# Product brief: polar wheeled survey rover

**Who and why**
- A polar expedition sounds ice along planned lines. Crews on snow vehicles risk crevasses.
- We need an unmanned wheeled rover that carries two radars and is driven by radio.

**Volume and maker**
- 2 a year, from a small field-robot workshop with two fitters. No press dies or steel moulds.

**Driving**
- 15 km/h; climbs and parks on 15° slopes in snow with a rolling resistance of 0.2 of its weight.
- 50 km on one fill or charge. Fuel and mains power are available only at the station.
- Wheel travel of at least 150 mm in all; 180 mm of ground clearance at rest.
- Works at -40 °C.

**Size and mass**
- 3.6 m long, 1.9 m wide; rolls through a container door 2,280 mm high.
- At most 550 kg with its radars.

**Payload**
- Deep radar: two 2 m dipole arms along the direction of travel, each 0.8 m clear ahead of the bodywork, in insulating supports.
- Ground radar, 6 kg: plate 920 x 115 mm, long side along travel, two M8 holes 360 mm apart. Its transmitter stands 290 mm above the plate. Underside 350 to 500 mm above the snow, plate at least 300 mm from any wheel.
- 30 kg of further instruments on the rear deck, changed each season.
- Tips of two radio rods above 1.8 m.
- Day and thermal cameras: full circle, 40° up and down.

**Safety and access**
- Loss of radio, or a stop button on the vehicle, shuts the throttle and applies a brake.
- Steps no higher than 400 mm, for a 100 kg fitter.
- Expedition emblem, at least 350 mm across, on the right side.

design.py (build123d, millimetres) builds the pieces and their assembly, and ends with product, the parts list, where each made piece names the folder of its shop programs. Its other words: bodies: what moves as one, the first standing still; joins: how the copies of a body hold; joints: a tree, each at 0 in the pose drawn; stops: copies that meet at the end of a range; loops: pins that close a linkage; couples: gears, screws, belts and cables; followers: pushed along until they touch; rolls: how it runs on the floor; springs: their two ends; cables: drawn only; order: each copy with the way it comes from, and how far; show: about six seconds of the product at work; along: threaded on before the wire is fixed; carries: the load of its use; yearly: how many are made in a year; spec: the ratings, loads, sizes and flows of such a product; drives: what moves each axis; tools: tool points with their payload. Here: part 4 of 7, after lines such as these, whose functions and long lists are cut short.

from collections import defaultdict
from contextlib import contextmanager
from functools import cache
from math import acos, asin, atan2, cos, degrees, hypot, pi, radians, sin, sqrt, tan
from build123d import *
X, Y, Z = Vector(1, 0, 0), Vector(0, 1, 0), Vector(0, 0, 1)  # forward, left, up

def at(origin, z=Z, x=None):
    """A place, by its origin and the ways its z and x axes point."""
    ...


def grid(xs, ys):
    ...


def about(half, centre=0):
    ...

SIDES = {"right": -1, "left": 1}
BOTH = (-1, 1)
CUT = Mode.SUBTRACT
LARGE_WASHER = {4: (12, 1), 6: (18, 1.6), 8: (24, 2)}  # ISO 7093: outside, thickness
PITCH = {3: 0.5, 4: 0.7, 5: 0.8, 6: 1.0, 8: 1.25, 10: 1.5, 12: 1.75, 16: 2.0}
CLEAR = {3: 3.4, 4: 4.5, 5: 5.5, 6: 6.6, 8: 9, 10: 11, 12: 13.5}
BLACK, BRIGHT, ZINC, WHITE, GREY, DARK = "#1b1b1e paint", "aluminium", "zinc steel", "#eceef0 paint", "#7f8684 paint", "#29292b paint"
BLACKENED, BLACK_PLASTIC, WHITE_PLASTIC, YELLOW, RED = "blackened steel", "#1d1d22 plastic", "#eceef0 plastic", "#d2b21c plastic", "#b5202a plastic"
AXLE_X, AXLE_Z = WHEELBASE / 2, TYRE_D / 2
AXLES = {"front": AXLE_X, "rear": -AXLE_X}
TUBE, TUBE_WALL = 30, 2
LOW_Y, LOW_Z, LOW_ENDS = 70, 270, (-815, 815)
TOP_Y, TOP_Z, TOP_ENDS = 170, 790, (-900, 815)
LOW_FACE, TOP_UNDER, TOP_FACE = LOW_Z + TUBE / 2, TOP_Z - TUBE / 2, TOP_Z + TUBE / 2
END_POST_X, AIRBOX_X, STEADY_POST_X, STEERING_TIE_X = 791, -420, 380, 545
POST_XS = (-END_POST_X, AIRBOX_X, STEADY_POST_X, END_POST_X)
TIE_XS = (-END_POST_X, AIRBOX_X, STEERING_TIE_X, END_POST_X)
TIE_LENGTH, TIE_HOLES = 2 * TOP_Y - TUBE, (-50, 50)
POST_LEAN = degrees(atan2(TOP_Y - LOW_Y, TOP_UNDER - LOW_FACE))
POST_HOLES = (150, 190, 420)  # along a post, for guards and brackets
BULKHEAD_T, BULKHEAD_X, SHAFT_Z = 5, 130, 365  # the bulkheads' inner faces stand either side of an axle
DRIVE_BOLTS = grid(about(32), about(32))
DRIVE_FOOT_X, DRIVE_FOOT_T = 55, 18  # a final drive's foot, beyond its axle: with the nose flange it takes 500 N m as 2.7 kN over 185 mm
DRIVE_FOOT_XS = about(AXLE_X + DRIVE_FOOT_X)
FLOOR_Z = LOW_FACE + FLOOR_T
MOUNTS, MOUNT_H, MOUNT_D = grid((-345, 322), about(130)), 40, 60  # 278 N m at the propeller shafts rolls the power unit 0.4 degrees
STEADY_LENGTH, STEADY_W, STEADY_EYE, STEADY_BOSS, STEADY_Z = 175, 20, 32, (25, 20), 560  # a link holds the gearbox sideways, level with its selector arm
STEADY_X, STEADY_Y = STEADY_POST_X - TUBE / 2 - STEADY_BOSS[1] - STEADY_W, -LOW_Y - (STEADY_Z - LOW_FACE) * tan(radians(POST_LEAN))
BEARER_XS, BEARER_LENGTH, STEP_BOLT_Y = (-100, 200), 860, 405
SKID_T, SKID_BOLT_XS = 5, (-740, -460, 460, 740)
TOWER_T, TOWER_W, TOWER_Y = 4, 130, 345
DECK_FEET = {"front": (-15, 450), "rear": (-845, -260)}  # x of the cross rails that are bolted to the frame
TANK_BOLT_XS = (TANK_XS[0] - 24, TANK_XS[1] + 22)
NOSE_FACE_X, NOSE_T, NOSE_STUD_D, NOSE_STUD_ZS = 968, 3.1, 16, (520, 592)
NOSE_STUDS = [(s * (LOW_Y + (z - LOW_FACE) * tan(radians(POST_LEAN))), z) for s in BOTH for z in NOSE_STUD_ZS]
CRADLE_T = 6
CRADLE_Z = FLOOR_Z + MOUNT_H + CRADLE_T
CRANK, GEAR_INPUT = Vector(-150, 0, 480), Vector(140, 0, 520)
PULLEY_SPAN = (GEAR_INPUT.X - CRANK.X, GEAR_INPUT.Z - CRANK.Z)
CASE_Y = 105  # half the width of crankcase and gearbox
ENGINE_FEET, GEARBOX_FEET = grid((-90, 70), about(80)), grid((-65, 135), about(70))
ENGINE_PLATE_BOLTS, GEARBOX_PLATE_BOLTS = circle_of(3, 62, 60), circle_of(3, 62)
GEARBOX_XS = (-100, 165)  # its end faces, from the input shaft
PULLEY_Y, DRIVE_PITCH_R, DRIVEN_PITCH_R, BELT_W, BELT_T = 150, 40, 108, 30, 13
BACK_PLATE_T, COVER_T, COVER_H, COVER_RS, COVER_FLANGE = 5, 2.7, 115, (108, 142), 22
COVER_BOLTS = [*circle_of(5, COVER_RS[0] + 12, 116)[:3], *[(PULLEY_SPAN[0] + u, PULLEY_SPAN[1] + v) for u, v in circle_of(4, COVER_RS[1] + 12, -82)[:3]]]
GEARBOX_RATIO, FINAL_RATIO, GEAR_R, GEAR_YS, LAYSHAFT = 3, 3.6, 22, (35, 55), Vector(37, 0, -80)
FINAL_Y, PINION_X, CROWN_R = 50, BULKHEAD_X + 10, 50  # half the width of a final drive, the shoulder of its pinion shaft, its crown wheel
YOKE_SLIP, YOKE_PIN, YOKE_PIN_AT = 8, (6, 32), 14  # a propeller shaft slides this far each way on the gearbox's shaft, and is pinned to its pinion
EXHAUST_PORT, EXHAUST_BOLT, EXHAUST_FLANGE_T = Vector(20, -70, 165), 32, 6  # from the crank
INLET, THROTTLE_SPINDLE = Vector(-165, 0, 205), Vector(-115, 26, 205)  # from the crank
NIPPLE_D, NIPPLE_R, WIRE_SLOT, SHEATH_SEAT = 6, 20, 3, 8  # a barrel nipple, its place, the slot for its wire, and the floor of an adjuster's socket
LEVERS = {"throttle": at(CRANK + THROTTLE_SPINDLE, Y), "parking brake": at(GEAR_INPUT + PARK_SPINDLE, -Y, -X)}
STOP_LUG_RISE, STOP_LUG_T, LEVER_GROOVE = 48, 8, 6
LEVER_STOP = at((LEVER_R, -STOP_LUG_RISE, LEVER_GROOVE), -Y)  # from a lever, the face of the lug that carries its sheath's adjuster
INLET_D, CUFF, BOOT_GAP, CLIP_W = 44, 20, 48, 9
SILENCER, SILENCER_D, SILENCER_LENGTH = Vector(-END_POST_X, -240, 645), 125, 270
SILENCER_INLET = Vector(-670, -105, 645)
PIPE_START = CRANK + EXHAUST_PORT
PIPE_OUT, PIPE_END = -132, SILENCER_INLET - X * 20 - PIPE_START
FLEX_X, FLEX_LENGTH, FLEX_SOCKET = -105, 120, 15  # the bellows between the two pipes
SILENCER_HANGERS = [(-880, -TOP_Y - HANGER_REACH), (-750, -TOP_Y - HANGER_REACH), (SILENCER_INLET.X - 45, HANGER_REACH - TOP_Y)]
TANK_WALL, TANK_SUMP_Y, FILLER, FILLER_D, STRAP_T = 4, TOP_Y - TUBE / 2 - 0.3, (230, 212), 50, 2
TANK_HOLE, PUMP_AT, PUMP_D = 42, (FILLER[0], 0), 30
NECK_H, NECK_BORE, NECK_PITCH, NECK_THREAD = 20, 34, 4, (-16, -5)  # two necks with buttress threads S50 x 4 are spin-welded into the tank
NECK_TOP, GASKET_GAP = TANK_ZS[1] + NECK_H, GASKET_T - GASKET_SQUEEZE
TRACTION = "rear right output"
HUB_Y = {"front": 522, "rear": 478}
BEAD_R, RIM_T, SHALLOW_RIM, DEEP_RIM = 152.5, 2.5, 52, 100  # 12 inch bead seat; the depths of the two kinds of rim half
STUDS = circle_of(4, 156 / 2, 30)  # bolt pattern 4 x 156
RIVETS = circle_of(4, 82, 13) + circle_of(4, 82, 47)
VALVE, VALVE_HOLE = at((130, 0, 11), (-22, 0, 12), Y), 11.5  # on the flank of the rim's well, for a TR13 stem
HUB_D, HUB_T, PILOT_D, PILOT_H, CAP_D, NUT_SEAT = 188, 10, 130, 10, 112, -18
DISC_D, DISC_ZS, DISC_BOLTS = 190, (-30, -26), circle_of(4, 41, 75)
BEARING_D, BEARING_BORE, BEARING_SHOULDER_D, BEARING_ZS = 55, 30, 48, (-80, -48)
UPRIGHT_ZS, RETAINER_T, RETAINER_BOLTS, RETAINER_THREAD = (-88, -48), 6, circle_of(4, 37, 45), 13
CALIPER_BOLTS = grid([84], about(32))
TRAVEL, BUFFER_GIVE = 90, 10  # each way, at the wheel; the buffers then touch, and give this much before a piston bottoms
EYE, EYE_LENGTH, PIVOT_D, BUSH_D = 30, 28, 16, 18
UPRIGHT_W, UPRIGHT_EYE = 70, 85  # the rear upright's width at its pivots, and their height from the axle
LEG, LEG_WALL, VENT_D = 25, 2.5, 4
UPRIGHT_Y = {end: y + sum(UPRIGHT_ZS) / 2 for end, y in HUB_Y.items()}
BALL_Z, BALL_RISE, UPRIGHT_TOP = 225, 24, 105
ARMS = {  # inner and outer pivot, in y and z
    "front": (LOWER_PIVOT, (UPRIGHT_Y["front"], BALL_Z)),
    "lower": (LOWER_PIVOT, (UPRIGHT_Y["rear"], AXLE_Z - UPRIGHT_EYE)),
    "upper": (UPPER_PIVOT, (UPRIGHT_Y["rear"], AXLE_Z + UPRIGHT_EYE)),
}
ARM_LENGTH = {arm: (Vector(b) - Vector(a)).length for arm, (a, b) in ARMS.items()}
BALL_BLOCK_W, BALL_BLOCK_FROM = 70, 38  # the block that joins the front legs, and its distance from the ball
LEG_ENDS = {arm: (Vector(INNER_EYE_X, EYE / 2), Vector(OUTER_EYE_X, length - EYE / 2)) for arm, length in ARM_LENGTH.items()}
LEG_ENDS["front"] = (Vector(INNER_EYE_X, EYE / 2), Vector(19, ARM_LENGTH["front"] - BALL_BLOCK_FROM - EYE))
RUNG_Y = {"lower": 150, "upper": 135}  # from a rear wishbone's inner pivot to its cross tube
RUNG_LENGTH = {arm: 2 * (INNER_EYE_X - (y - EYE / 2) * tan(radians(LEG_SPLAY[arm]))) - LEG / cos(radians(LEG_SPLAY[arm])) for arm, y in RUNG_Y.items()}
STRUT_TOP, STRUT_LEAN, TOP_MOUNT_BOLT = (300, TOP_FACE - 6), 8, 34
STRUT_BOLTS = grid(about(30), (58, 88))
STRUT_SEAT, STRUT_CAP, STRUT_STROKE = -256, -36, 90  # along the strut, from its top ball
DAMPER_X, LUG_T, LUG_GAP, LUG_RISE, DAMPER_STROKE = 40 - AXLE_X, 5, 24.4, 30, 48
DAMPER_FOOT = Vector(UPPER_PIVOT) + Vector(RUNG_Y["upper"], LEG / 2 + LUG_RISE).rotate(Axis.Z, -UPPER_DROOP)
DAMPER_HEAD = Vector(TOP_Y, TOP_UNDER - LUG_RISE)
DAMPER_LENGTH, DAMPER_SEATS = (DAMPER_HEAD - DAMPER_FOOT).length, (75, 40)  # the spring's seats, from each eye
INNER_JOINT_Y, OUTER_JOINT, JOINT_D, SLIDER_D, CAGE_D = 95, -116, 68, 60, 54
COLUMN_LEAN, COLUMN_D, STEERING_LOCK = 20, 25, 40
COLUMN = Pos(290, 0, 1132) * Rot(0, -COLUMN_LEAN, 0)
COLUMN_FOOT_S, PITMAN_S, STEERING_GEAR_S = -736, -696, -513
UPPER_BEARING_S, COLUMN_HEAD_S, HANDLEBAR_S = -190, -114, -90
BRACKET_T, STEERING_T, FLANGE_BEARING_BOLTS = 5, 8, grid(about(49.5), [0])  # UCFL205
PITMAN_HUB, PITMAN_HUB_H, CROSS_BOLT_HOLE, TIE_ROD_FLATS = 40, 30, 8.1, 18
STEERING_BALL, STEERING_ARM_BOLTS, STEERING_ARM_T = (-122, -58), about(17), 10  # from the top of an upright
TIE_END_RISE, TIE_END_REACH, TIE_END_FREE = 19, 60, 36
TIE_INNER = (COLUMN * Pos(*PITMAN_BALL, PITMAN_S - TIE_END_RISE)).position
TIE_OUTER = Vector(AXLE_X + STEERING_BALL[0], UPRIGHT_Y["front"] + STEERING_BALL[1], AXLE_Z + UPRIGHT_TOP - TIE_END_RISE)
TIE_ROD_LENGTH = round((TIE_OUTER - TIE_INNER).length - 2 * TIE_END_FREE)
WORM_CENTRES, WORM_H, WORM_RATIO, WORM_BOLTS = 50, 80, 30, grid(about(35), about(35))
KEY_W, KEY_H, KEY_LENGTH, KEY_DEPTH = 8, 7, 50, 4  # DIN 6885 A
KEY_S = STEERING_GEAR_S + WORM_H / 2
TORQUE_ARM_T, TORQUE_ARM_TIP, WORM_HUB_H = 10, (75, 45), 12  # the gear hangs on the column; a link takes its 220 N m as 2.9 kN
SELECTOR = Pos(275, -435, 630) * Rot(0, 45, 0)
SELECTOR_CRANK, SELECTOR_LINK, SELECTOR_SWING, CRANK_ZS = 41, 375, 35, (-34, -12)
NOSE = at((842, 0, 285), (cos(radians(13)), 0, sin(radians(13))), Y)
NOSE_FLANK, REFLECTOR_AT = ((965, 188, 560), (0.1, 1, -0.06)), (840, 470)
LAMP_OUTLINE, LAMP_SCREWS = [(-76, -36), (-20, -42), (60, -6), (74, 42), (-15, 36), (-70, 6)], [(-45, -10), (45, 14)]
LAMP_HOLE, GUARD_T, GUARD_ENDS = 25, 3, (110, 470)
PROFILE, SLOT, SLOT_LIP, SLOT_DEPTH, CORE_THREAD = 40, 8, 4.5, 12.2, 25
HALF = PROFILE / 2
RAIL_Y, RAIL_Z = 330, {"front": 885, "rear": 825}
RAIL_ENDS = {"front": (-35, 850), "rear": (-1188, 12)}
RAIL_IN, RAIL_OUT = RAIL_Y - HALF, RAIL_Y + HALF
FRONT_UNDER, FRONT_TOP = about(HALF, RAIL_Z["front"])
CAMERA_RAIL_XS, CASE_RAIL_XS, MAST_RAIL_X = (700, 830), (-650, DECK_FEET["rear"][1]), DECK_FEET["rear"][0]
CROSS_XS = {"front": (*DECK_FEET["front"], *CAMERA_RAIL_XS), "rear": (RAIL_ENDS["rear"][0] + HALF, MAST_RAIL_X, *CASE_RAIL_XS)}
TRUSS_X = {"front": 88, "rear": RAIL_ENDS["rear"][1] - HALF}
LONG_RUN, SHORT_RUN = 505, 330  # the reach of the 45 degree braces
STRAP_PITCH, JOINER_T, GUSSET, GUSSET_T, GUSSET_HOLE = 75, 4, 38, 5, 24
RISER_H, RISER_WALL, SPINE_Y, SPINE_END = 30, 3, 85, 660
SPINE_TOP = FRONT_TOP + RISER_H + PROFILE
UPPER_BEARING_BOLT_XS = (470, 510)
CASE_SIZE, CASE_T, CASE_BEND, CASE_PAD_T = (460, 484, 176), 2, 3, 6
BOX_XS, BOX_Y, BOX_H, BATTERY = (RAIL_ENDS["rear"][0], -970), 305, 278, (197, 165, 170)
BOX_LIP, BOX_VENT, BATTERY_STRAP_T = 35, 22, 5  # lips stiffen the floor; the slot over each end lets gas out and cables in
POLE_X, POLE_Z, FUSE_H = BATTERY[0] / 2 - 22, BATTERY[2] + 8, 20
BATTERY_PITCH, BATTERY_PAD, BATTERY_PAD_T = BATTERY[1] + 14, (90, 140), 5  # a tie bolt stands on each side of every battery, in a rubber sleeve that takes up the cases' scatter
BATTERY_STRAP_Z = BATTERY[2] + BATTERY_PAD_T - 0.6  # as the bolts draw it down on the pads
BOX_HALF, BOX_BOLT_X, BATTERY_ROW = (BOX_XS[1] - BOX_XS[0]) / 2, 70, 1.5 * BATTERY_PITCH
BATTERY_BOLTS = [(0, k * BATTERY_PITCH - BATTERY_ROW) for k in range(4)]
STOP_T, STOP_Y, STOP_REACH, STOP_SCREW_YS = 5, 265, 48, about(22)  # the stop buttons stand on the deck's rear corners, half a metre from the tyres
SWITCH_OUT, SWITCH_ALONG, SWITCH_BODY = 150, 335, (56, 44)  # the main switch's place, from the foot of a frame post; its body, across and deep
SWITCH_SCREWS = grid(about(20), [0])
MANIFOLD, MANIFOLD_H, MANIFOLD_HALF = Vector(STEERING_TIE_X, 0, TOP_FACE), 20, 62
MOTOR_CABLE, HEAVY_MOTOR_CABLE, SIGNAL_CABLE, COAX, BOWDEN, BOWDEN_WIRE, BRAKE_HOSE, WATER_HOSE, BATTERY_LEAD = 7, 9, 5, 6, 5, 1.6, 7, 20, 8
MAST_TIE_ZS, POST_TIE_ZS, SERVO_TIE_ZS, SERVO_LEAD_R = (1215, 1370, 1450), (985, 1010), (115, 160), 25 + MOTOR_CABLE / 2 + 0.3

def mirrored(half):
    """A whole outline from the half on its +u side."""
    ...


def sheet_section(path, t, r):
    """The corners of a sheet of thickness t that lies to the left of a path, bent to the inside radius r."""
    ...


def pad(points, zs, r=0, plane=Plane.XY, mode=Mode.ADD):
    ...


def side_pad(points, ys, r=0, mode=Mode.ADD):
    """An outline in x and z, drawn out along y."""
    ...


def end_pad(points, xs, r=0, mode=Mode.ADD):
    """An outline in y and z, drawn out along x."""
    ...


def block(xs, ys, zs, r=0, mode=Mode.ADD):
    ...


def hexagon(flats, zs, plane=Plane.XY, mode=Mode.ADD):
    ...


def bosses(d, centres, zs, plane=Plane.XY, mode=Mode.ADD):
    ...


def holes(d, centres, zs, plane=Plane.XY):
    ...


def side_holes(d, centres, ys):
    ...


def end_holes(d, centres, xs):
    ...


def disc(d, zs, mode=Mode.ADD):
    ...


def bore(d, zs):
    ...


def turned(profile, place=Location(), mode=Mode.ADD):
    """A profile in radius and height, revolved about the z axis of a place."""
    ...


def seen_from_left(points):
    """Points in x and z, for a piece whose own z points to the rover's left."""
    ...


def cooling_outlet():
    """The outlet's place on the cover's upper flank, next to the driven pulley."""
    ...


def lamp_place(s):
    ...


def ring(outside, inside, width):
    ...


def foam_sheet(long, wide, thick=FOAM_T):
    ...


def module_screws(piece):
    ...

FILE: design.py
def make_battery_box():
    rim = BOX_H - CASE_T
    with BuildPart() as box:
        end_pad(sheet_section(mirrored([(-RAIL_OUT, rim), (-BOX_Y, rim), (-BOX_Y, 0)]), CASE_T, CASE_BEND), about(BOX_HALF))
        for x in about(BOX_HALF):
            block(about(CASE_T + CASE_BEND + 1, x), about(BOX_Y - 12), (0, CASE_T), mode=CUT)
        side_pad(sheet_section(mirrored([(-BOX_HALF, BOX_LIP), (-BOX_HALF, 0)]), CASE_T, CASE_BEND), about(BOX_Y - 15))
        for s in BOTH:
            end_pad([(s * (BOX_Y - 15), 6), (s * (BOX_Y - 15), BOX_LIP), (s * (BOX_Y - 55), BOX_LIP)], about(BOX_HALF), mode=CUT)  # room for the punch
        holes(CLEAR[8], grid(about(BOX_BOLT_X), about(RAIL_Y)), (rim, BOX_H))
        holes(CLEAR[8], BATTERY_BOLTS, (0, CASE_T))
        side_holes(CLEAR[5], grid(about(BOX_HALF - 16), (50, 215)), about(BOX_Y + 1))
    return box.part


def make_battery_box_lid():
    with BuildPart() as lid:
        block(about(BOX_HALF), about(RAIL_OUT), (0, CASE_T), 3)
        holes(CLEAR[8], grid(about(BOX_BOLT_X), about(RAIL_Y)), (0, CASE_T))
    return lid.part


def make_edge_guard():
    with BuildPart() as guard:
        block(about(3), about(60), (-8, 2))
        block(about(CASE_T / 2), about(60), (-8, 0), mode=CUT)
    return guard.part


def make_battery_box_end():
    """Its outer face lies on x = 0, and its flanges point to -x."""
    y = BOX_Y - CASE_T
    with BuildPart() as end:
        pad(sheet_section([(-26, -y), (0, -y), (0, y), (-26, y)], CASE_T, CASE_BEND), (BOX_LIP + 1, BOX_H - BOX_VENT))
        side_holes(6.4, grid([-16], (50, 215)), about(y))  # for M5 clinch nuts
    return end.part


def make_battery():
    long, wide, high = BATTERY
    with BuildPart() as battery:
        block(about(long / 2), about(wide / 2), (0, high), 8)
        fillet(battery.edges().group_by(Axis.Z)[-1], 6)
        bosses(16, grid(about(POLE_X), [0]), (high, POLE_Z))
        holes(6, grid(about(POLE_X), [0]), (POLE_Z - 12, POLE_Z))
    return battery.part


def make_terminal_fuse():
    with BuildPart() as fuse:
        hexagon(20, (0, FUSE_H))
        disc(6, (-8, 0))
    return fuse.part


def make_battery_strap():
    zs = (0, BATTERY_STRAP_T)
    with BuildPart() as strap:
        block(about(50), about(BATTERY_ROW + 16), zs, 8)
        holes(CLEAR[8], BATTERY_BOLTS, zs)
        holes(4, [(v, u) for u, v in module_screws("Charger")], zs)
    return strap.part


def make_battery_pad():
    return foam_sheet(*BATTERY_PAD, BATTERY_PAD_T)


def make_tie_bolt_sleeve():
    return ring(15, 8, BATTERY_STRAP_Z)


def make_switch_bracket():
    face, step = TUBE / 2, POST_HOLES[1] + 30
    xs = (face + SWITCH_OUT, face + SWITCH_OUT + BRACKET_T)
    with BuildPart() as bracket:
        side_pad(sheet_section([(xs[0], SWITCH_ALONG + 28), (xs[0], step), (face, step), (face, POST_HOLES[0] - 14)], BRACKET_T, 8), about(30))
        end_holes(CLEAR[6], grid([0], POST_HOLES[:2]), (face, face + BRACKET_T))
        end_holes(22.3, [(0, SWITCH_ALONG)], xs)
        end_holes(CLEAR[5], [(u, SWITCH_ALONG) for u, _ in SWITCH_SCREWS], xs)
    return bracket.part


def make_main_switch():
    wide, deep = SWITCH_BODY
    with BuildPart() as switch:
        block(about(wide / 2), about(wide / 2), (-deep, 0), 4)
        disc(22, (0, 14))
        bore(14.1, (-6, 14))
        holes(5, SWITCH_SCREWS, (-10, 0))
    return switch.part


def make_main_switch_key():
    with BuildPart() as key:
        disc(14, (-6, 15))
        disc(26, (15, 22))
        end_pad(mirrored([(12, 20), (26, 27, 4), (26, 42, 6)]), about(4))
    return key.part


def make_stop_bracket():
    with BuildPart() as bracket:
        pad([(HALF, -38), (HALF, 38), (-HALF, 38), (-STOP_REACH - 24, 26), (-STOP_REACH - 24, -26), (-HALF, -38)], (0, STOP_T), 10)
        holes(CLEAR[8], grid([0], STOP_SCREW_YS), (0, STOP_T))
        holes(22.3, [(-STOP_REACH, 0)], (0, STOP_T))
    return bracket.part


def make_stop_button():
    with BuildPart() as button:
        turned([(0, -40), (10, -40), (10, -14), (11, -14), (11, 0), (14.5, 0), (14.5, 10), (9, 10), (9, 17), (20, 20), (20, 32, 8), (0, 34)])
    return button.part


def make_stop_button_nut():
    with BuildPart() as nut:
        hexagon(28, (0, 6))
        bore(22, (0, 6))
    return nut.part


# ---------------------------------------------------------------- Hose and cable fittings


def make_brake_manifold():
    with BuildPart() as manifold:
        block(about(12), about(MANIFOLD_HALF), (0, MANIFOLD_H), 2)
        holes(CLEAR[6], grid([0], TIE_HOLES), (0, MANIFOLD_H))
    return manifold.part


def make_cable_tie():
    def loop(half):
        return [(half, -half), (half, half), (-half, half), (-half - COAX - 1, 0), (-half, -half)]

    with BuildPart() as tie:
        pad(loop(HALF + 1.3), about(2.4), 3.3)
        block((0, HALF + 35), (-HALF - 1.3, -HALF), about(2.4))  # its tail
        pad(loop(HALF), about(2.4), 2, mode=CUT)
    return tie.part


def make_servo_tie():
    """Round a servo's motor and the lead that runs beside it."""
    with BuildPart() as tie:
        with BuildSketch(Plane.XY.offset(-2.4)):
            for thick, mode in ((1.3, Mode.ADD), (0, CUT)):
                r, top = 25 + thick, SERVO_LEAD_R + MOTOR_CABLE / 2 + 0.3 + thick
                Circle(r, mode=mode)
                Polygon((0, 0), (0.7 * r, 0.7 * r), (3, top), (-3, top), (-0.7 * r, 0.7 * r), align=None, mode=mode)
        extrude(amount=4.8)
        block((25.5, 31), about(3), about(3.5))  # its head
    return tie.part


# ---------------------------------------------------------------- Assembly records

PLACES, BODIES, FASTENERS = defaultdict(list), {"frame": []}, {}
JOINS, JOINTS, LOOPS, COUPLES, STOPS, SPRINGS, FOLLOWERS, DRIVES, CABLES, WHEELS, ORDER = ([] for _ in range(11))
BENCHES = [ORDER]  # the lists of steps that are open, the innermost last


def made(folder, material, finish, **more):
    return {"folder": folder, "material": material, "finish": finish, **more}


def bought(name, material, finish, grams, threads=(), **more):
    return {"bought": name, "material": material, "finish": finish, "grams": grams, **({"threads": list(threads)} if threads else {}), **more}


def thread(d, start, run, male=False, pitch=None):
    return {"male": male, "d": d, "pitch": pitch or PITCH[d], "from": list(Vector(start)), "to": list(Vector(start) + run)}


def neck_thread(male=False):
    return thread(FILLER_D, (0, 0, NECK_THREAD[0]), Z * (NECK_THREAD[1] - NECK_THREAD[0]), male, NECK_PITCH)


def spot(place, x=0, y=0, z=0):
    return (place * Pos(x, y, z)).position


def way(place, direction=Z):
    return spot(place, *direction) - place.position


def copies(piece, shape):
    return [place * shape for place in PLACES[piece]]


def copy_of(piece, place, body="frame"):
    PLACES[piece].append(place)
    name = f"{piece}-{len(PLACES[piece])}"
    BODIES.setdefault(body, []).append(name)
    return name


def put(names, *moves, **more):
    """A step of the order. The moves lead from the copies' place outward."""
    if len(moves) == 1:
        more.update({"from": list(moves[0].normalized()), "travel": moves[0].length})
    elif moves:
        more["path"] = [list(move) for move in moves]
    BENCHES[-1].append({"put": list(names), **more})


def fit(piece, place, *moves, body="frame", **joins):
    """Places a copy and puts it in; weld=, press= and the like name what it is joined to."""
    name = copy_of(piece, place, body)
    put([name], *moves)
    for kind, others in joins.items():
        JOINS.extend([name, other, kind] for other in ([others] if isinstance(others, str) else others))
    return name


def fit_unit(parts, place, *moves):
    """Puts in the parts {piece: body} of one bought unit."""
    names = [copy_of(piece, place, body) for piece, body in parts.items()]
    put(names, *moves)
    return names


@contextmanager
def aside(group, *moves):
    """What is fitted within is built on a bench, then put in as one."""
    BENCHES.append([])
    yield
    steps = BENCHES.pop()
    BENCHES[-1].append({"group": group, "steps": steps})
    put(["@" + group], *moves)


def put_fasteners(names, move, then):
    """All in one step; in a tight place one by one, each with its further moves."""
    for step in [names] if then is None else [[name] for name in names]:
        put(step, move, *(then or ()))


def screws(kind, d, length, place, centres=((0, 0),), z=0, body="frame", travel=None, then=None):
    """Screws whose heads bear at the level z of a place, with their shanks along its -z."""
    size = f"{d}x{length}" if kind == "Tapping" else f"M{d}x{length}"
    standard = {"Cap": "ISO4762", "Button": "ISO7380", "Set": "ISO4026", "Tapping": "TAPPING"}[kind]
    FASTENERS[f"{kind} screw {size}"] = {"bought": f"{standard} {size}", "finish": BLACKENED if kind in ("Cap", "Set") else ZINC}
    names = [copy_of(f"{kind} screw {size}", place * Pos(u, v, z), body) for u, v in centres]
    put_fasteners(names, way(place) * (travel or length + 2), then)
    return names


def washers(d, place, centres=((0, 0),), z=0):
    """Large washers on plastic or thin sheet. Gives the level at which the heads then bear."""
    put([copy_of(f"Large washer M{d}", place * Pos(u, v, z)) for u, v in centres], way(place) * 20)
    return z + LARGE_WASHER[d][1]


def nuts(d, place, centres=((0, 0),), z=0, body="frame", then=None):
    FASTENERS[f"Lock nut M{d}"] = {"bought": f"ISO7040 M{d}", "finish": BLACKENED}
    put_fasteners([copy_of(f"Lock nut M{d}", place * Pos(u, v, z), body) for u, v in centres], way(place) * (2 * d + 4), then)


def bolts(kind, d, length, place, centres, zs, body="frame", then=None):
    """Screws from the upper of two levels, with lock nuts under the lower."""
    screws(kind, d, length, place, centres, zs[1], body, then=then)
    nuts(d, place * Rot(180, 0, 0), [(u, -v) for u, v in centres], -zs[0], body, then)


def joint(name, kind, on, point, axis, span=None, **more):
    """A joint that moves the body of the same name."""
    JOINTS.append({"name": name, "type": kind, "on": on, "moves": name, "at": list(point), "axis": list(axis), **({"range": span} if span else {}), **more})


def drive(name, by, rated, peak, speed, **more):
    DRIVES.append({"joint": name, "by": list(by), "rated": rated, "peak": peak, "speed": speed, **more})


PROFILES = {}  # copy: its place, and the steps in which its slot nuts are slid in


def fit_profile(piece, start, along, move, x=None):
    place = at(start, along, x)
    with aside(f"{piece.lower()} {len(PLACES[piece]) + 1}", move):
        name = fit(piece, place)
        PROFILES[name] = place, BENCHES[-1]
    return name


def slot_screw(bar, point, out, grip, kind="Button", washer=False, **way_in):
    """An M8 screw through the thickness `grip`, into a slot nut under a point of a profile's face."""
    place, steps = PROFILES[bar]
    along = (Vector(point) - place.position).dot(way(place))
    point = spot(place, z=along) + out * HALF
    nut = copy_of("Slot nut", at(point - out * SLOT_LIP, out, way(place)))
    steps.append({"put": [nut], "from": list(-way(place)), "travel": along + PROFILE})
    steps[1:] = sorted(steps[1:], key=lambda step: -step["travel"])
    if washer:
        grip = washers(8, at(point, out), z=grip)
    screws(kind, 8, next(n for n in (12, 14, 16, *range(20, 101, 5)) if n >= grip + 10), at(point + out * grip, out), **way_in)


def core_screw(point, out, grip=PROFILE):
    """An M8 screw whose head bears at a point, into the tapped core of a profile. Over a slot, a washer leads its force past the lips."""
    if grip == PROFILE:
        fit("Profile washer", at(point, out), out * 10)
    screws("Button", 8, 5 * round((grip + 20) / 5), at(point, out), z=LARGE_WASHER[8][1] * (grip == PROFILE))


def fit_gusset(point, first, first_out, second, second_out, move=None):
    point = Vector(point)
    fit("Gusset", at(point, first_out, second_out), move or (first_out + second_out) * 30)
    slot_screw(first, point + second_out * GUSSET_HOLE, first_out, GUSSET_T, travel=GUSSET)
    slot_screw(second, point + first_out * GUSSET_HOLE, second_out, GUSSET_T, travel=GUSSET)


def fit_strap(first, point, toward, second, out):
    """A flat strap from a point on one profile's face to a brace."""
    point, toward = Vector(point), toward.normalized()
    fit("Brace strap", at(point, out, toward), out * 20)
    slot_screw(first, point, out, JOINER_T)
    slot_screw(second, point + toward * STRAP_PITCH, out, JOINER_T)


def cable(d, *route, finish="black rubber", bend=None):
    """A cable past the corners of a route, each rounded as far as its legs allow. A name in the route is the body that carries the corners after it."""
    body, corners = "frame", []
    for item in route:
        if isinstance(item, str):
            body = item
        else:
            corners.append((body, Vector(item)))
    legs = [b - a for (_, a), (_, b) in zip(corners, corners[1:])]
    turns = [0, *[tan(radians(a.get_angle(b)) / 2) + 0.01 for a, b in zip(legs, legs[1:])], 0]
    through = [(*corners[0], legs[0])]
    for k in range(1, len(legs)):
        (body, point), before, after = corners[k], legs[k - 1], legs[k]
        reach = turns[k] * min(bend or 10 * d, before.length / sum(turns[k - 1:k + 1]), after.length / sum(turns[k:k + 2]))
        start = point - before.normalized() * reach
        if body == corners[k - 1][0] and (start - through[-1][1]).length > d:
            through.append((body, start, before))
        if body == corners[k + 1][0]:  # from one body to the next it hangs free
            through.append((body, point + after.normalized() * reach, after))
    if (corners[-1][1] - through[-1][1]).length < 1:
        through.pop()
    through.append((*corners[-1], legs[-1]))
    CABLES.append({"d": d, "finish": finish, "through": [[body, list(point), list(along.normalized())] for body, point, along in through]})


def spots(place, *points):
    return [spot(place, *point) for point in points]


def arch(a, b, z):
    """A route that rises from one terminal to the level z and comes down on another."""
    return a, (a.X, a.Y, z), (b.X, b.Y, z), b


# ---------------------------------------------------------------- Assembly, in the order of the work


def corner(end, s):
    """A place on the ground under an axle, with y pointing outward on the side s."""
    return Pos(AXLES[end], 0, 0) * Rot(0, 0, 90 - 90 * s)


def post_place(x, s):
    """The foot of a frame post: z along it, x outward."""
    return at((x, s * LOW_Y, LOW_FACE), (0, s * sin(radians(POST_LEAN)), cos(radians(POST_LEAN))), Y * s)


def weld_frame():
    """MIG welded in a jig, then powder coated."""
    floor = fit("Floor plate", Pos(0, 0, LOW_FACE))
    lower = {s: fit("Lower rail", at((0, s * LOW_Y, LOW_Z), X), Z * -40, weld=floor) for s in BOTH}
    for x, s in grid(DRIVE_FOOT_XS, BOTH):
        fit("Crush sleeve", Pos(x, s * LOW_Y, LOW_Z), Z * 40, weld=lower[s])
    for x in BEARER_XS:
        bearer = fit("Step bearer", at((x, 0, FLOOR_Z + TUBE / 2), Y, -X), Z * 40, weld=floor)
        for y in about(STEP_BOLT_Y):
            fit("Crush sleeve", Pos(x, y, FLOOR_Z + TUBE / 2), Z * 40, weld=bearer)
    posts = {(x, s): fit("Frame post", post_place(x, s), Z * 60, weld=lower[s]) for x in POST_XS for s in BOTH}
    plates = {(end, s): fit(f"{end.title()} bulkhead", at((x + s * BULKHEAD_X, 0, SHAFT_Z), X * s, Y * s), Z * 540, weld=lower.values()) for end, x in AXLES.items() for s in BOTH}
    fit("Column foot", COLUMN * Pos(0, 0, COLUMN_FOOT_S), Z * 380, weld=plates["front", -1])
    upper = {s: fit("Upper rail", at((0, s * TOP_Y, TOP_Z), X), Z * 40, weld=[posts[x, s] for x in POST_XS]) for s in BOTH}
    for x, s in grid(DECK_FEET["front"] + DECK_FEET["rear"], BOTH):
        fit("Crush sleeve", Pos(x, s * TOP_Y, TOP_Z), Z * 40, weld=upper[s])
    ties = {x: fit("Frame tie", at((x, 0, TOP_Z), Y, Z if x == END_POST_X else -X), Z * 40, weld=upper.values()) for x in TIE_XS}
    fit("Steering gear bracket", COLUMN * Pos(0, 0, STEERING_GEAR_S), X * 150, Z * 250, weld=ties[STEERING_TIE_X])
    fit("Strut tower", Pos(AXLE_X, 0, TOP_FACE), Z * 40, weld=upper.values())
    for s in BOTH:
        for side in BOTH:
            fit("Damper lug", at((DAMPER_X + side * LUG_GAP / 2, s * TOP_Y, TOP_UNDER - LUG_RISE), X * side, Y * -side), Y * s * 300, weld=upper[s])
    for y, z in NOSE_STUDS:
        fit("Nose stud", at((END_POST_X + TUBE / 2, y, z), X), X * 40, weld=posts[END_POST_X, 1 if y > 0 else -1])
    fit("Steady boss", at((STEADY_X + STEADY_W, STEADY_Y, STEADY_Z), X), X * -30, weld=posts[STEADY_POST_X, -1])
    for x, y in SILENCER_HANGERS:
        fit("Silencer lug", at((x, y, TOP_UNDER), Z, Y * (-TOP_Y - y)), Z * -30, weld=upper[-1])


def fit_skid_plate():
    fit("Skid plate", Pos(0, 0, LOW_Z - TUBE / 2 - SKID_T), Z * -40)
    under, centres = at((0, 0, LOW_Z), -Z), grid(SKID_BOLT_XS, about(LOW_Y))
    bolts("Button", 6, 45, under, centres, (-TUBE / 2, washers(6, under, centres, TUBE / 2 + SKID_T)))


def fit_adjuster(place, body="frame"):
    """The seat of a Bowden cable's sheath, with its lock nut."""
    with aside(f"adjuster {len(PLACES['Cable adjuster']) + 1}", way(place) * 18):
        fit("Cable adjuster", place, body=body)
        fit("Adjuster nut", place, way(place) * -20, body=body)

def fit_power_unit():
    left = at(CRANK + Y * CASE_Y, Y, -X)
    with aside("power unit", Y * 620):
        fit("Engine cradle", Pos(0, 0, CRADLE_Z - CRADLE_T))
        engine = [copy_of("Engine", Pos(CRANK)), copy_of("Crankshaft", at(CRANK, Y), "crankshaft"), copy_of("Throttle lever", LEVERS["throttle"], "throttle valve")]
        put(engine, Z * 40)
        gearbox = [
            copy_of("Gearbox", Pos(GEAR_INPUT)),
            copy_of("Gearbox input shaft", at(GEAR_INPUT, Y), "gearbox input"),
            copy_of("Gearbox output shaft", at((GEAR_INPUT.X, 0, SHAFT_Z), X), "propeller shafts"),
            copy_of("Gearbox selector arm", SELECTOR * Pos(0, SELECTOR_LINK, 0), "selector arm"),
            copy_of("Parking brake lever", LEVERS["parking brake"], "parking lever"),
            copy_of("Gearbox layshaft", at(GEAR_INPUT + LAYSHAFT, Y), "layshaft"),
        ]
        put(gearbox, Z * 430)
        feet = [(CRANK.X + x, y) for x, y in ENGINE_FEET] + [(GEAR_INPUT.X + x, y) for x, y in GEARBOX_FEET]
        screws("Button", 10, 25, at((0, 0, CRADLE_Z - CRADLE_T), -Z), feet)  # low heads, to clear the step bearers
        fit("Variator back plate", left, Y * 100)
        screws("Button", 6, 16, left, seen_from_left(ENGINE_PLATE_BOLTS + [(PULLEY_SPAN[0] + x, PULLEY_SPAN[1] + z) for x, z in GEARBOX_PLATE_BOLTS]), BACK_PLATE_T)
        for piece, centre, body in (("Drive pulley", CRANK, "crankshaft"), ("Driven pulley", GEAR_INPUT, "gearbox input")):
            fit(piece, at(centre + Y * PULLEY_Y, Y), Y * 100, body=body)
            screws("Cap", 10, 25, at(centre + Y * PULLEY_Y, Y), z=50, body=body)
            joint(body, "hinge", "frame", centre, Y)
        put([copy_of("Variator belt", at(CRANK + Y * PULLEY_Y, -Y))], in_place="wound")  # an endless belt, worked over the opened sheaves
        rim = left * Pos(0, 0, BACK_PLATE_T)
        cover = fit("Variator cover", rim, Y * 120)
        fit("Variator inlet", rim * Pos(0, 0, COVER_H), Y * 20, press=cover)
        fit("Variator outlet", rim * cooling_outlet(), way(rim * cooling_outlet()) * 20, press=cover)
        screws("Button", 4, 8, left, seen_from_left(COVER_BOLTS), washers(4, left, seen_from_left(COVER_BOLTS), BACK_PLATE_T + COVER_T))
        for x, y in MOUNTS:
            fit("Engine mount", Pos(x, y, FLOOR_Z), Z * -20)
        screws("Cap", 10, 16, Pos(0, 0, CRADLE_Z), MOUNTS)
    screws("Cap", 10, 16, at((0, 0, LOW_FACE), -Z), MOUNTS)
    steady = at((STEADY_X, STEADY_Y, STEADY_Z), X, -Z)
    fit("Steady link", steady, Z * 60)
    screws("Cap", 10, 35, steady * Rot(180, 0, 0))
    screws("Cap", 10, 40, steady, [(0, STEADY_LENGTH)], STEADY_W)
    for lever in LEVERS.values():
        fit_adjuster(lever * LEVER_STOP)
    joint("propeller shafts", "hinge", "frame", (GEAR_INPUT.X, 0, SHAFT_Z), X)
    for body, lever in zip(("throttle valve", "parking lever"), LEVERS.values()):
        fit("Cable nipple", lever * Pos(0, NIPPLE_R, LEVER_GROOVE), way(lever) * 14, body=body)
        joint(body, "hinge", "frame", lever.position, -way(lever))
    joint("layshaft", "hinge", "frame", GEAR_INPUT + LAYSHAFT, Y)
    COUPLES.append({"follows": "layshaft", "drive": "propeller shafts", "ratio": -1, "between": [gearbox[5], gearbox[2]], "unit": True})
    COUPLES.append({"follows": "gearbox input", "drive": "layshaft", "ratio": -GEARBOX_RATIO, "between": [gearbox[1], gearbox[5]], "unit": True})
    COUPLES.append({"follows": "crankshaft", "drive": "gearbox input", "between": ["Drive pulley-1", "Driven pulley-1"], "belt": "Variator belt-1"})


def fit_final_drives():
    for (end, x), face in zip(AXLES.items(), reversed(GEARBOX_XS)):
        out, centre = X * (x / AXLE_X), Vector(x, 0, SHAFT_Z)
        shaft = fit(f"{end.title()} propeller shaft", at(Vector(GEAR_INPUT.X + face, 0, SHAFT_Z) + out * (3.5 + YOKE_SLIP), out), out * 960, body="propeller shafts")
        parts = [copy_of("Final drive", at(centre, Z, -out)), copy_of("Final drive pinion", at(centre, -out), "propeller shafts")]
        for side, s in SIDES.items():
            parts.append(copy_of(f"{side.title()} drive output", at(centre, Y * s), f"{end} {side} output"))
            joint(f"{end} {side} output", "hinge", "frame", centre + Y * s * FINAL_Y / 2, Y)
            if f"{end} {side} output" == TRACTION:
                COUPLES.insert(0, {"follows": "propeller shafts", "drive": TRACTION, "ratio": FINAL_RATIO, "between": [parts[1], parts[-1]], "unit": True})
            else:
                COUPLES.append({"follows": f"{end} {side} output", "drive": "propeller shafts", "ratio": 1 / FINAL_RATIO, "between": [parts[-1], parts[1]], "unit": True})
        put(parts, out * 45, Y * 500)
        screws("Cap", 8, 20, at(centre, -out), DRIVE_BOLTS, BULKHEAD_X + BULKHEAD_T, travel=32, then=[])
        screws("Button", 8, 45, at(Vector(x, 0, LOW_Z) + out * DRIVE_FOOT_X, -Z), grid([0], about(LOW_Y)), TUBE / 2)
        fit("Yoke pin", at(centre - out * (PINION_X + YOKE_PIN_AT), Y), Y * 50, body="propeller shafts", press=shaft)
    drive(TRACTION, ["Engine-1", "Crankshaft-1"], 800, 1000, 1000, brake=True)  # for all four wheels: 43 N m x 2.7 x 3 x 3.6, less losses


def fit_engine_services():
    port = at(PIPE_START, -Y)
    with aside("exhaust", Y * -450):
        flange = fit("Exhaust flange", port)
        pipe = fit("Exhaust pipe", Pos(PIPE_START), Y * -20, weld=flange)
        bellows = fit("Exhaust bellows", at(PIPE_START + Vector(FLEX_X, PIPE_OUT), -X), X * -30, weld=pipe)
        fit("Link pipe", Pos(PIPE_START), X * -30, weld=bellows)
    screws("Cap", 8, 20, port, grid([0], about(EXHAUST_BOLT)), EXHAUST_FLANGE_T)
    with aside("silencer", X * -24, Z * -5, Y * -400):
        silencer = fit("Silencer", Pos(SILENCER))
        fit("Exhaust clip", at(SILENCER_INLET - X * 9, X, Z), X * 30, clamp=silencer)
        for x, y in SILENCER_HANGERS:
            fit("Silencer mount", Pos(x, y, TOP_UNDER), Z * 20)
    screws("Button", 8, 14, Pos(0, 0, TOP_UNDER + LUG_T), SILENCER_HANGERS)
    post = post_place(-END_POST_X, -1)
    fit("Silencer catch", post, way(post, X) * 300)
    bolts("Cap", 6, 45, at(post.position, way(post, X), way(post)), grid(POST_HOLES[:2], [0]), (-TUBE / 2, TUBE / 2 + BRACKET_T), then=[X * -50])
    inlet = at(CRANK + INLET + X * CUFF, -X, Z)
    with aside("intake boot", X * -180, Z * 200):
        boot = fit("Intake boot", inlet, press="Engine-1")
        for k, z in zip(BOTH, (CUFF / 2, BOOT_GAP + 1.5 * CUFF)):
            fit("Hose clip", inlet * Pos(0, 0, z), way(inlet) * k * 20, clamp=boot)
    fit("Airbox", Pos(AIRBOX_X, 0, TOP_UNDER), X * -130, Z * 260, press=boot)
    screws("Button", 6, 40, Pos(AIRBOX_X, 0, TOP_FACE), grid([0], TIE_HOLES))
    fit("Radiator", Pos(END_POST_X + TUBE / 2, 0, SHAFT_Z), X * 240)
    screws("Cap", 6, 40, at((END_POST_X - TUBE / 2, 0, TOP_Z), -X), grid(TIE_HOLES, [0]))
    screws("Cap", 8, 20, at((AXLE_X + BULKHEAD_X, 0, SHAFT_Z), -X, -Y), DRIVE_BOLTS[1::2])
    with aside("tank", Z * 180):
        tank = fit("Fuel tank", Pos(0, 0, TOP_FACE))
        for centre in (FILLER, PUMP_AT):
            fit("Tank neck", Pos(*centre, NECK_TOP), Z * 20, weld=tank)
    for centre, pieces in ((FILLER, ["Filler cap"]), (PUMP_AT, ["Fuel pump", "Pump lock ring"])):
        for piece in ("Neck gasket", *pieces):
            fit(piece, Pos(*centre, NECK_TOP), Z * 220)
    for s in BOTH:
        fit("Tank strap", Pos(0, s * TOP_Y, TOP_FACE), Z * 90)
        bolts("Cap", 6, 45, Pos(0, s * TOP_Y, 0), grid(TANK_BOLT_XS, [0]), (TOP_UNDER, TOP_FACE + STRAP_T))


def hub_place(end, s):
    """The face of a hub: z outward, x forward."""
    return at((AXLES[end], s * HUB_Y[end], AXLE_Z), Y * s)


def arm_place(arm, s):
    """A wishbone's inner pivot: x along the pivot, y toward the wheel."""
    (y0, z0), (y1, z1) = ARMS[arm]
    return corner("front" if arm == "front" else "rear", s) * Pos(0, y0, z0) * Rot(degrees(atan2(z1 - z0, y1 - y0)), 0, 0)


def arm_swing(arm):
    """The angles at which a wishbone's outer end has dropped and risen by the wheel's travel."""
    drop = ARMS[arm][1][1] - ARMS[arm][0][1]
    return [round(degrees(asin((drop + lift) / ARM_LENGTH[arm]) - asin(drop / ARM_LENGTH[arm])), 1) for lift in about(TRAVEL)]


def fit_half_shaft(end, side, s):
    name, hub = f"{end} {side}", hub_place(end, s)
    inner, outer = Vector(AXLES[end], s * INNER_JOINT_Y, SHAFT_Z), spot(hub, z=OUTER_JOINT)
    bar = at(inner, outer - inner)
    cup = copy_of("Inner joint cup", at(inner, Y * s), f"{name} output")
    JOINS.append([cup, BODIES[f"{name} output"][0], "press"])  # a spline with a snap ring
    put([
        cup,
        copy_of("Joint slider", at(inner, Y * s), f"{name} plunge"),
        copy_of("Joint cage", bar, f"{name} inner cage"),
        copy_of(f"{end.title()} half shaft", bar, f"{name} half shaft"),
        copy_of("Joint boot", bar, f"{name} half shaft"),
        copy_of("Joint boot", at(outer, inner - outer), f"{name} half shaft"),
        copy_of("Joint cage", at(outer, outer - inner), f"{name} outer cage"),
        copy_of("Outer joint bell", hub, f"{name} wheel"),
    ], Y * s * 100, Y * s * 100 - Z * 50, Y * s * 320)
    joint(f"{name} plunge", "slide", f"{name} output", inner, Y * s)
    joint(f"{name} inner cage", "hinge", f"{name} plunge", inner, X)
    joint(f"{name} half shaft", "hinge", f"{name} inner cage", inner, way(bar, Y))
    joint(f"{name} outer cage", "hinge", f"{name} half shaft", outer, way(bar, Y))
    for ball in about(X * CAGE_D / 2, outer) if f"{name} output" == TRACTION else [outer]:
        LOOPS.append({"between": [f"{name} outer cage", f"{name} wheel"], "at": list(ball), "axis": list(X)})


def fit_wishbone(arm, body, s, *moves):
    """Welds a wishbone, presses its bushes in, and bolts its pivot bar between the bulkheads."""
    place, (root, tip), title = arm_place(arm, s), LEG_ENDS[arm], arm.title()
    up = way(place) * 40
    with aside(body, *moves):
        if arm == "front":
            middle = fit("Ball joint block", place * at((0, tip.Y + EYE / 2, 0), X), body=body)
        else:
            middle = fit(f"{title} wishbone rung", place * at((-RUNG_LENGTH[arm] / 2, RUNG_Y[arm], 0), X), body=body)
        seats = []
        for k in BOTH:
            a, b = Vector(k * root.X, root.Y), Vector(k * tip.X, tip.Y)
            leg = fit(f"{title} wishbone leg", place * at(a, b - a, X * k), up, body=body, weld=middle)
            eyes = [at((a.X, 0, 0), X * k)] + [at((b.X, ARM_LENGTH[arm], 0), X * -k)] * (arm != "front")
            seats += [(fit("Wishbone eye", place * eye, up, body=body, weld=leg), place * eye) for eye in eyes]
        if arm == "upper":
            for k in BOTH:
                fit("Damper lug", place * at((s * (DAMPER_X + AXLE_X) + k * LUG_GAP / 2, RUNG_Y[arm], LEG / 2 + LUG_RISE), X * k, Y * k), up, body=body, weld=middle)
        for eye, seat in seats:
            fit("Pivot bush", seat * Pos(0, 0, EYE_LENGTH / 2), way(seat) * 20, body=body, press=eye)
        fit("Pivot bar", place * at((0, 0, 0), X), way(place, X) * 270)
        if arm == "front":
            ball = place * Pos(0, ARM_LENGTH[arm], 0)
            fit("Ball joint jam nut", ball * at((0, -BALL_BLOCK_FROM, 0), Y), way(place, Y) * 20, body=body)
            put([copy_of("Ball joint socket", ball, body), copy_of("Ball joint stud", Pos(ball.position), body.replace("wishbone", "upright"))], way(place, Y) * 40)
    for k in BOTH:
        screws("Cap", 10, 25, place * at((0, 0, 0), X * k), z=BULKHEAD_X + BULKHEAD_T)
    joint(body, "hinge", "frame", place.position, way(place, X), None if arm == "upper" else arm_swing(arm))


def fit_upright(end, side, s):
    body, hub = f"{end} {side} upright", hub_place(end, s)
    with aside(body, Y * s * 120):
        seat = fit(f"{end.title()} upright", at(hub.position, Y * s, X * -s), body=body)
        outer, inner = fit_unit({"Hub bearing outer ring": body, "Hub bearing inner ring": f"{end} {side} wheel"}, hub, Y * s * 40)
        JOINS.append([outer, seat, "press"])
        fit("Bearing retainer", hub * Pos(0, 0, UPRIGHT_ZS[1]), Y * s * 20, body=body)
        screws("Button", 6, 16, hub, RETAINER_BOLTS, UPRIGHT_ZS[1] + RETAINER_T, body)
    return inner


def fit_hub(end, side, s, bearing):
    body, carrier, hub = f"{end} {side} wheel", f"{end} {side} upright", hub_place(end, s)
    behind = hub * Rot(180, 0, 0)
    with aside(f"{end} {side} hub", Y * s * 100):
        flange = fit(f"{end.title()} hub", hub, body=body, press=bearing)
        for x, y in STUDS:
            fit("Wheel stud", hub * Pos(x, y, 0), Y * s * -110, body=body, press=flange)
        fit("Brake disc", hub, Y * s * -60, body=body)
        screws("Button", 6, 12, behind, [(x, -y) for x, y in DISC_BOLTS], -DISC_ZS[0], body)
    fit("Hub washer", hub * Pos(0, 0, NUT_SEAT), Y * s * 40, body=body)
    nuts(16, hub, z=NUT_SEAT + 3, body=body)
    fit("Hub cap", hub, Y * s * 30, body=body, press=flange)
    fit("Caliper", hub, X * 50, Y * s * 120, body=carrier)
    screws("Cap", 8, 16, behind, CALIPER_BOLTS, -UPRIGHT_ZS[1], carrier, travel=26, then=[X * 150])
    joint(body, "hinge", carrier, spot(hub, z=sum(BEARING_ZS) / 2), Y)


def spring_up(wishbone, spring, seat, bump):
    """Names the spring that carries a wishbone, and the two copies that meet at full bump."""
    hinge = next(entry for entry in JOINTS if entry["name"] == wishbone)
    hinge["holds_by"] = [spring, seat]
    STOPS.append({"joint": wishbone, "at": hinge["range"][1], "between": list(bump)})


def fit_front_corner(side, s):
    name = f"front {side}"
    body, piston = f"{name} upright", f"{name} strut"
    top = corner("front", s) * Pos(0, *STRUT_TOP)
    strut = top * Rot(STRUT_LEAN, 0, 0)
    with aside(piston, Z * -40, Y * s * 300):
        tube, rod = copy_of("Strut", top, body), copy_of("Strut rod", strut, piston)
        put([tube, rod])
        bumper = fit("Strut bump stop", strut * Pos(0, 0, STRUT_CAP - 6), way(strut) * 120, body=piston, press=rod)
        spring = fit("Front spring", strut * Pos(0, 0, STRUT_SEAT), way(strut) * 290, body=piston)
        fit("Spring cap", strut, way(strut) * 80, body=piston)
        put([copy_of("Top mount", top), copy_of("Top mount ball", strut, piston)], way(strut) * 50)
        nuts(12, strut, z=8, body=piston)
    screws("Cap", 8, 16, top, grid(about(TOP_MOUNT_BOLT), [0]), 6 + TOWER_T)
    fit_half_shaft("front", side, s)
    bearing = fit_upright("front", side, s)
    screws("Cap", 8, 50, at(hub_place("front", s).position, Y * s, X * -s), STRUT_BOLTS, UPRIGHT_ZS[1], body)
    fit_wishbone("front", f"{name} wishbone", s, Z * -120)
    ball = spot(corner("front", s), 0, *ARMS["front"][1])
    joint(body, "ball", f"{name} wishbone", ball, (top.position - ball).normalized())
    joint(piston, "slide", body, spot(strut, z=-280), way(strut))
    LOOPS.append({"between": [piston, "frame"], "at": list(top.position), "axis": list(way(strut)), "type": "ball"})
    SPRINGS.append({"copy": spring, "from": [body, list(spot(strut, z=STRUT_SEAT))], "to": [piston, list(spot(strut, z=STRUT_CAP))]})
    spring_up(f"{name} wishbone", spring, tube, (bumper, tube))
    fit_hub("front", side, s, bearing)


def fit_rear_corner(side, s):
    name = f"rear {side}"
    body, lower, upper = f"{name} upright", f"{name} wishbone", f"{name} upper wishbone"
    fit_half_shaft("rear", side, s)
    bearing = fit_upright("rear", side, s)
    fit_wishbone("lower", lower, s, Z * -120)
    fit_wishbone("upper", upper, s, Z * 60, Y * s * 420)
    pivots = {arm: spot(corner("rear", s), 0, *ARMS[arm][1]) for arm in ("lower", "upper")}
    for point in pivots.values():
        for k in BOTH:
            fit("Pivot screw", at(point + X * k * UPRIGHT_W / 2, X * k), X * k * 52, body=body)
    joint(body, "hinge", lower, pivots["lower"], X)
    LOOPS.append({"between": [upper, body], "at": list(pivots["upper"]), "axis": list(X)})
    foot, head = (Vector(DAMPER_X, s * p.X, p.Y) for p in (DAMPER_FOOT, DAMPER_HEAD))
    damper, tube, piston = at(foot, head - foot), f"{name} damper", f"{name} damper rod"
    with aside(tube, way(damper, Y) * s * 50, Y * s * 400):
        housing, rod, bumper = fit_unit({"Damper": tube, "Damper rod": piston, "Damper bump stop": piston}, damper)
        spring = fit("Rear spring", damper * Pos(0, 0, DAMPER_SEATS[0]), way(damper) * -310, body=tube)
        fit("Preload ring", damper * Pos(0, 0, DAMPER_SEATS[0]), way(damper) * -105, body=tube)
    for point, holder in ((foot, upper), (head, "frame")):
        bolts("Cap", 10, 50, at(point, X), [(0, 0)], about(LUG_GAP / 2 + LUG_T), holder)
    joint(tube, "hinge", upper, foot, X)
    joint(piston, "slide", tube, spot(damper, z=112), way(damper))
    LOOPS.append({"between": [piston, "frame"], "at": list(head), "axis": list(X)})
    SPRINGS.append({"copy": spring, "from": [tube, list(spot(damper, z=DAMPER_SEATS[0]))], "to": [piston, list(spot(damper, z=DAMPER_LENGTH - DAMPER_SEATS[1]))]})
    spring_up(lower, spring, rod, (bumper, housing))
    fit_hub("rear", side, s, bearing)


def fit_wheel(end, side, s):
    body, out = f"{end} {side} wheel", Y * s
    middle = hub_place(end, s) * Pos(0, 0, RIM_T)
    piece, depth = ("Shallow rim half", SHALLOW_RIM) if end == "front" else ("Deep rim half", DEEP_RIM)
    with aside(body, out * 180):
        inner = fit("Deep rim half", middle * Rot(0, 0, 60) * Rot(180, 0, 0), body=body)
        half = fit(piece, middle, out * 20, body=body, weld=inner)  # MIG, all round the root of the well: this seam takes the tyre's pressure
        put([copy_of("Rim rivet", middle * Pos(x, y, RIM_T), body) for x, y in RIVETS], out * 140)
        fit("Tyre valve", middle * VALVE, way(middle * VALVE) * -40, body=body, press=half)
        WHEELS.append([body, fit(f"{end.title()} tyre", at(spot(middle, z=(depth - DEEP_RIM) / 2), Y, -Z), out * 250, body=body)])  # its beads are levered over the flange from the well
    put([copy_of("Wheel nut", middle * Pos(x, y, RIM_T), body) for x, y in STUDS], out * 130)


def fit_steering_gear():
    up, body = way(COLUMN), "steering"
    foot, gear = COLUMN * Pos(0, 0, COLUMN_FOOT_S) * Rot(0, 0, 90), COLUMN * Pos(0, 0, STEERING_GEAR_S)
    fit_unit({"Column bearing": "frame", "Column bearing ring": body}, foot, up * 30, Y * 600)
    bolts("Cap", 12, 35, foot, FLANGE_BEARING_BOLTS, (-BRACKET_T, 14), then=[])
    case, wheel, worm = fit_unit({"Steering gear": "frame", "Steering worm wheel": body, "Steering worm": "steering worm"}, gear, way(COLUMN, X) * 20, Y * 650)
    under = gear * at((0, 0, -TORQUE_ARM_T), -Z)
    fit("Torque arm", gear, Y * 650)
    screws("Cap", 8, 25, under, WORM_BOLTS)
    link = gear * at((*TORQUE_ARM_TIP, -TORQUE_ARM_T), -Z)
    fit("Steady link", link, up * -40)
    screws("Cap", 10, 30, link, z=STEADY_W)
    bolts("Cap", 10, 40, link, [(0, STEADY_LENGTH)], (-BRACKET_T, STEADY_W))
    with aside("pitman arm", up * 10, Y * 600):
        arm = fit("Pitman arm", COLUMN * Pos(0, 0, PITMAN_S), body=body)
        fit("Pitman hub", COLUMN * Pos(0, 0, PITMAN_S + STEERING_T), up * 20, body=body, weld=arm)
    joint(body, "hinge", "frame", spot(gear, z=WORM_H / 2), up, list(about(STEERING_LOCK)))
    STOPS.extend({"joint": body, "at": lock, "between": [arm, "Column foot-1"]} for lock in about(STEERING_LOCK))
    joint("steering worm", "hinge", "frame", spot(gear, WORM_CENTRES, 0, WORM_H / 2), Y)
    COUPLES.append({"follows": "steering worm", "drive": body, "ratio": WORM_RATIO, "between": [worm, wheel], "unit": True})
    drive(body, [case, worm], 110, 220, 45)


def fit_column(bars):
    up, body = way(COLUMN), "steering"
    foot, upper = COLUMN * Pos(0, 0, COLUMN_FOOT_S) * Rot(0, 0, 90), COLUMN * Pos(0, 0, UPPER_BEARING_S)
    fit("Upper bearing bracket", upper, Z * 120)
    for x, s in grid(UPPER_BEARING_BOLT_XS, BOTH):
        slot_screw(bars["spine", s], (x, s * SPINE_Y, SPINE_TOP), Z, BRACKET_T)
    with aside("column", up * 760):
        column = fit("Steering column", COLUMN, body=body)
        fit("Column head", COLUMN * Pos(0, 0, COLUMN_HEAD_S), up * 20, body=body, weld=column)
        fit_unit({"Column bearing": "frame", "Column bearing ring": body}, upper, up * -600)
        fit("Column key", COLUMN * at((COLUMN_D / 2 - KEY_DEPTH, 0, KEY_S), X), way(COLUMN, X) * 60, body=body, press=column)
    for centre, then in zip(FLANGE_BEARING_BOLTS, ([X * -50], None)):
        bolts("Cap", 12, 35, upper, [centre], (-BRACKET_T, 14), then=then)
    for seat, z in ((foot, 31), (upper, 31), (COLUMN, STEERING_GEAR_S + WORM_H + WORM_HUB_H / 2)):
        screws("Set", 6, 6, seat * at((0, COLUMN_D / 2 + 6, z), Y), body=body)
    bolts("Cap", 8, 55, COLUMN * at((0, 0, PITMAN_S + STEERING_T + PITMAN_HUB_H / 2), Y), [(0, 0)], about(PITMAN_HUB / 2), body)
    for side, s in SIDES.items():
        carrier, arm = f"front {side} upright", Pos(AXLE_X, s * UPRIGHT_Y["front"], AXLE_Z + UPRIGHT_TOP + STEERING_ARM_T / 2)
        fit("Steering arm", arm * Rot(90 - 90 * s, 0, 0), Z * 30, Y * s * 200, body=carrier)
        screws("Cap", 10, 25, arm, grid(STEERING_ARM_BOLTS, [0]), STEERING_ARM_T / 2, carrier)
        nuts(10, Pos(TIE_OUTER.X, s * TIE_OUTER.Y, TIE_OUTER.Z), z=TIE_END_RISE + STEERING_ARM_T, body=carrier)


def fit_tie_rod(side, s):
    rod, carrier, up = f"{side} tie rod", f"front {side} upright", way(COLUMN)
    inner, outer = (Vector(p.X, s * p.Y, p.Z) for p in (TIE_INNER, TIE_OUTER))
    middle, out = (inner + outer) / 2, (outer - inner).normalized()
    with aside(rod, up * -24, out * 600):
        fit("Tie rod", at(middle, out), body=rod)
        for kind, point, toward, stud, holder in (("Inner tie rod", inner, -out, up, "steering"), ("Tie rod", outer, out, Z, carrier)):
            fit(f"{kind} jam nut", at(middle + toward * TIE_ROD_LENGTH / 2, toward), toward * 20, body=rod)
            socket = at(point, stud - toward * stud.dot(toward), toward.cross(stud))
            put([copy_of(f"{kind} socket", socket, rod), copy_of(f"{kind} stud", at(point, stud), holder)], toward * 40)
    nuts(10, at(inner, up), z=TIE_END_RISE + STEERING_T, body="steering")
    joint(rod, "ball", "steering", inner, out)
    LOOPS.append({"between": [rod, carrier], "at": list(outer), "axis": list(Z), "type": "ball"})


def fit_nose():
    for s in BOTH:
        post = post_place(END_POST_X, s)
        out = way(post, X)
        fit("Splash guard", at(spot(post, TUBE / 2 + GUARD_T / 2), out * -s, X), out * 30, X * 400)
        flank, centres = at(post.position, out, way(post)), grid(POST_HOLES[1:], [0])
        bolts("Button", 6, 45, flank, centres, (-TUBE / 2, washers(6, flank, centres, TUBE / 2 + GUARD_T)), then=[X * -50])
    with aside("nose", X * 280):
        nose = fit("Nose", NOSE)
        for side, s in SIDES.items():
            point, out = (Vector(x, s * y, z) for x, y, z in NOSE_FLANK)
            seat = Plane(point, z_dir=out).intersect(Axis((REFLECTOR_AT[0], 0, REFLECTOR_AT[1]), Y))
            fit("Reflector", at(seat, out), out * 10, glue=nose)
            fit(f"{side.title()} headlamp", lamp_place(s), way(lamp_place(s)) * 30)
            screws("Button", 5, 10, lamp_place(s) * Rot(180, 0, 0), [(s * u, -v) for u, v in LAMP_SCREWS], NOSE_T)
    face = at((NOSE_FACE_X, 0, 0), X)
    screws("Button", 6, 16, face, NOSE_STUDS, washers(6, face, NOSE_STUDS))


def fit_deck(bars, end):
    """bars collects the profiles that carry something."""
    z = RAIL_Z[end]
    for x, y in grid(DECK_FEET[end], about(TOP_Y)) if end == "front" else ():
        fit("Deck spacer", Pos(x, y, TOP_FACE), Z * 40)
    with aside(f"{end} deck", Z * 120):
        bars[end, -1] = fit_profile(f"{end.title()} rail", (RAIL_ENDS[end][0], -RAIL_Y, z), X, Y * -40)
        for x in CROSS_XS[end]:
            bars[x] = fit_profile("Spine bearer" if x in DECK_FEET["front"] else "Cross rail", (x, -RAIL_IN, z), Y, Z * 60)
            core_screw((x, -RAIL_OUT, z), -Y)
        bars[end, 1] = fit_profile(f"{end.title()} rail", (RAIL_ENDS[end][0], RAIL_Y, z), X, Y * 40)
        for x in CROSS_XS[end]:
            core_screw((x, RAIL_OUT, z), Y)
        if end == "rear":
            fit_outrigger_arm(bars)
            for s in BOTH:
                fit_valance(bars[end, s], Y * s)
        else:
            fit("Front beam", at((CAMERA_RAIL_XS[1], -RAIL_OUT, z - PROFILE), Y), Z * -40)
            for s in BOTH:
                slot_screw(bars[end, s], (CAMERA_RAIL_XS[1], s * RAIL_Y, FRONT_UNDER), -Z, PROFILE)
                fit("Spine riser", at((0, s * SPINE_Y, FRONT_TOP + RISER_H / 2), X), Z * 40)
                bars["spine", s] = fit_profile("Spine rail", (RAIL_ENDS[end][0], s * SPINE_Y, SPINE_TOP - HALF), X, Z * 40)
                for x in DECK_FEET[end]:
                    slot_screw(bars["spine", s], (x, s * SPINE_Y, SPINE_TOP - PROFILE), -Z, PROFILE + RISER_H, "Cap")
    for x, y in grid(DECK_FEET[end], about(TOP_Y)):
        ways_out = {DECK_FEET["front"][0]: [X * -40, Y * (y / 4)], max(DECK_FEET["rear"]): [Y * (-y / 5), X * 40]}
        slot_screw(bars[x], (x, y, z - HALF), -Z, z - HALF - TOP_UNDER, "Cap", then=ways_out.get(x))
    for s in BOTH:
        tie_truss(bars, end, s)


def braces(s):
    """Of each brace of a side truss: its piece, its deck, its foot, its way along the rover and its reach."""
    return [(piece, end, Vector(TRUSS_X[end] + k * HALF, s * RAIL_Y, RAIL_Z[end] - HALF - run), X * k, run)
            for piece, end, k, run in (("Long brace", "front", 1, LONG_RUN), ("Short brace", "front", 1, SHORT_RUN), ("Short brace", "rear", -1, SHORT_RUN))]
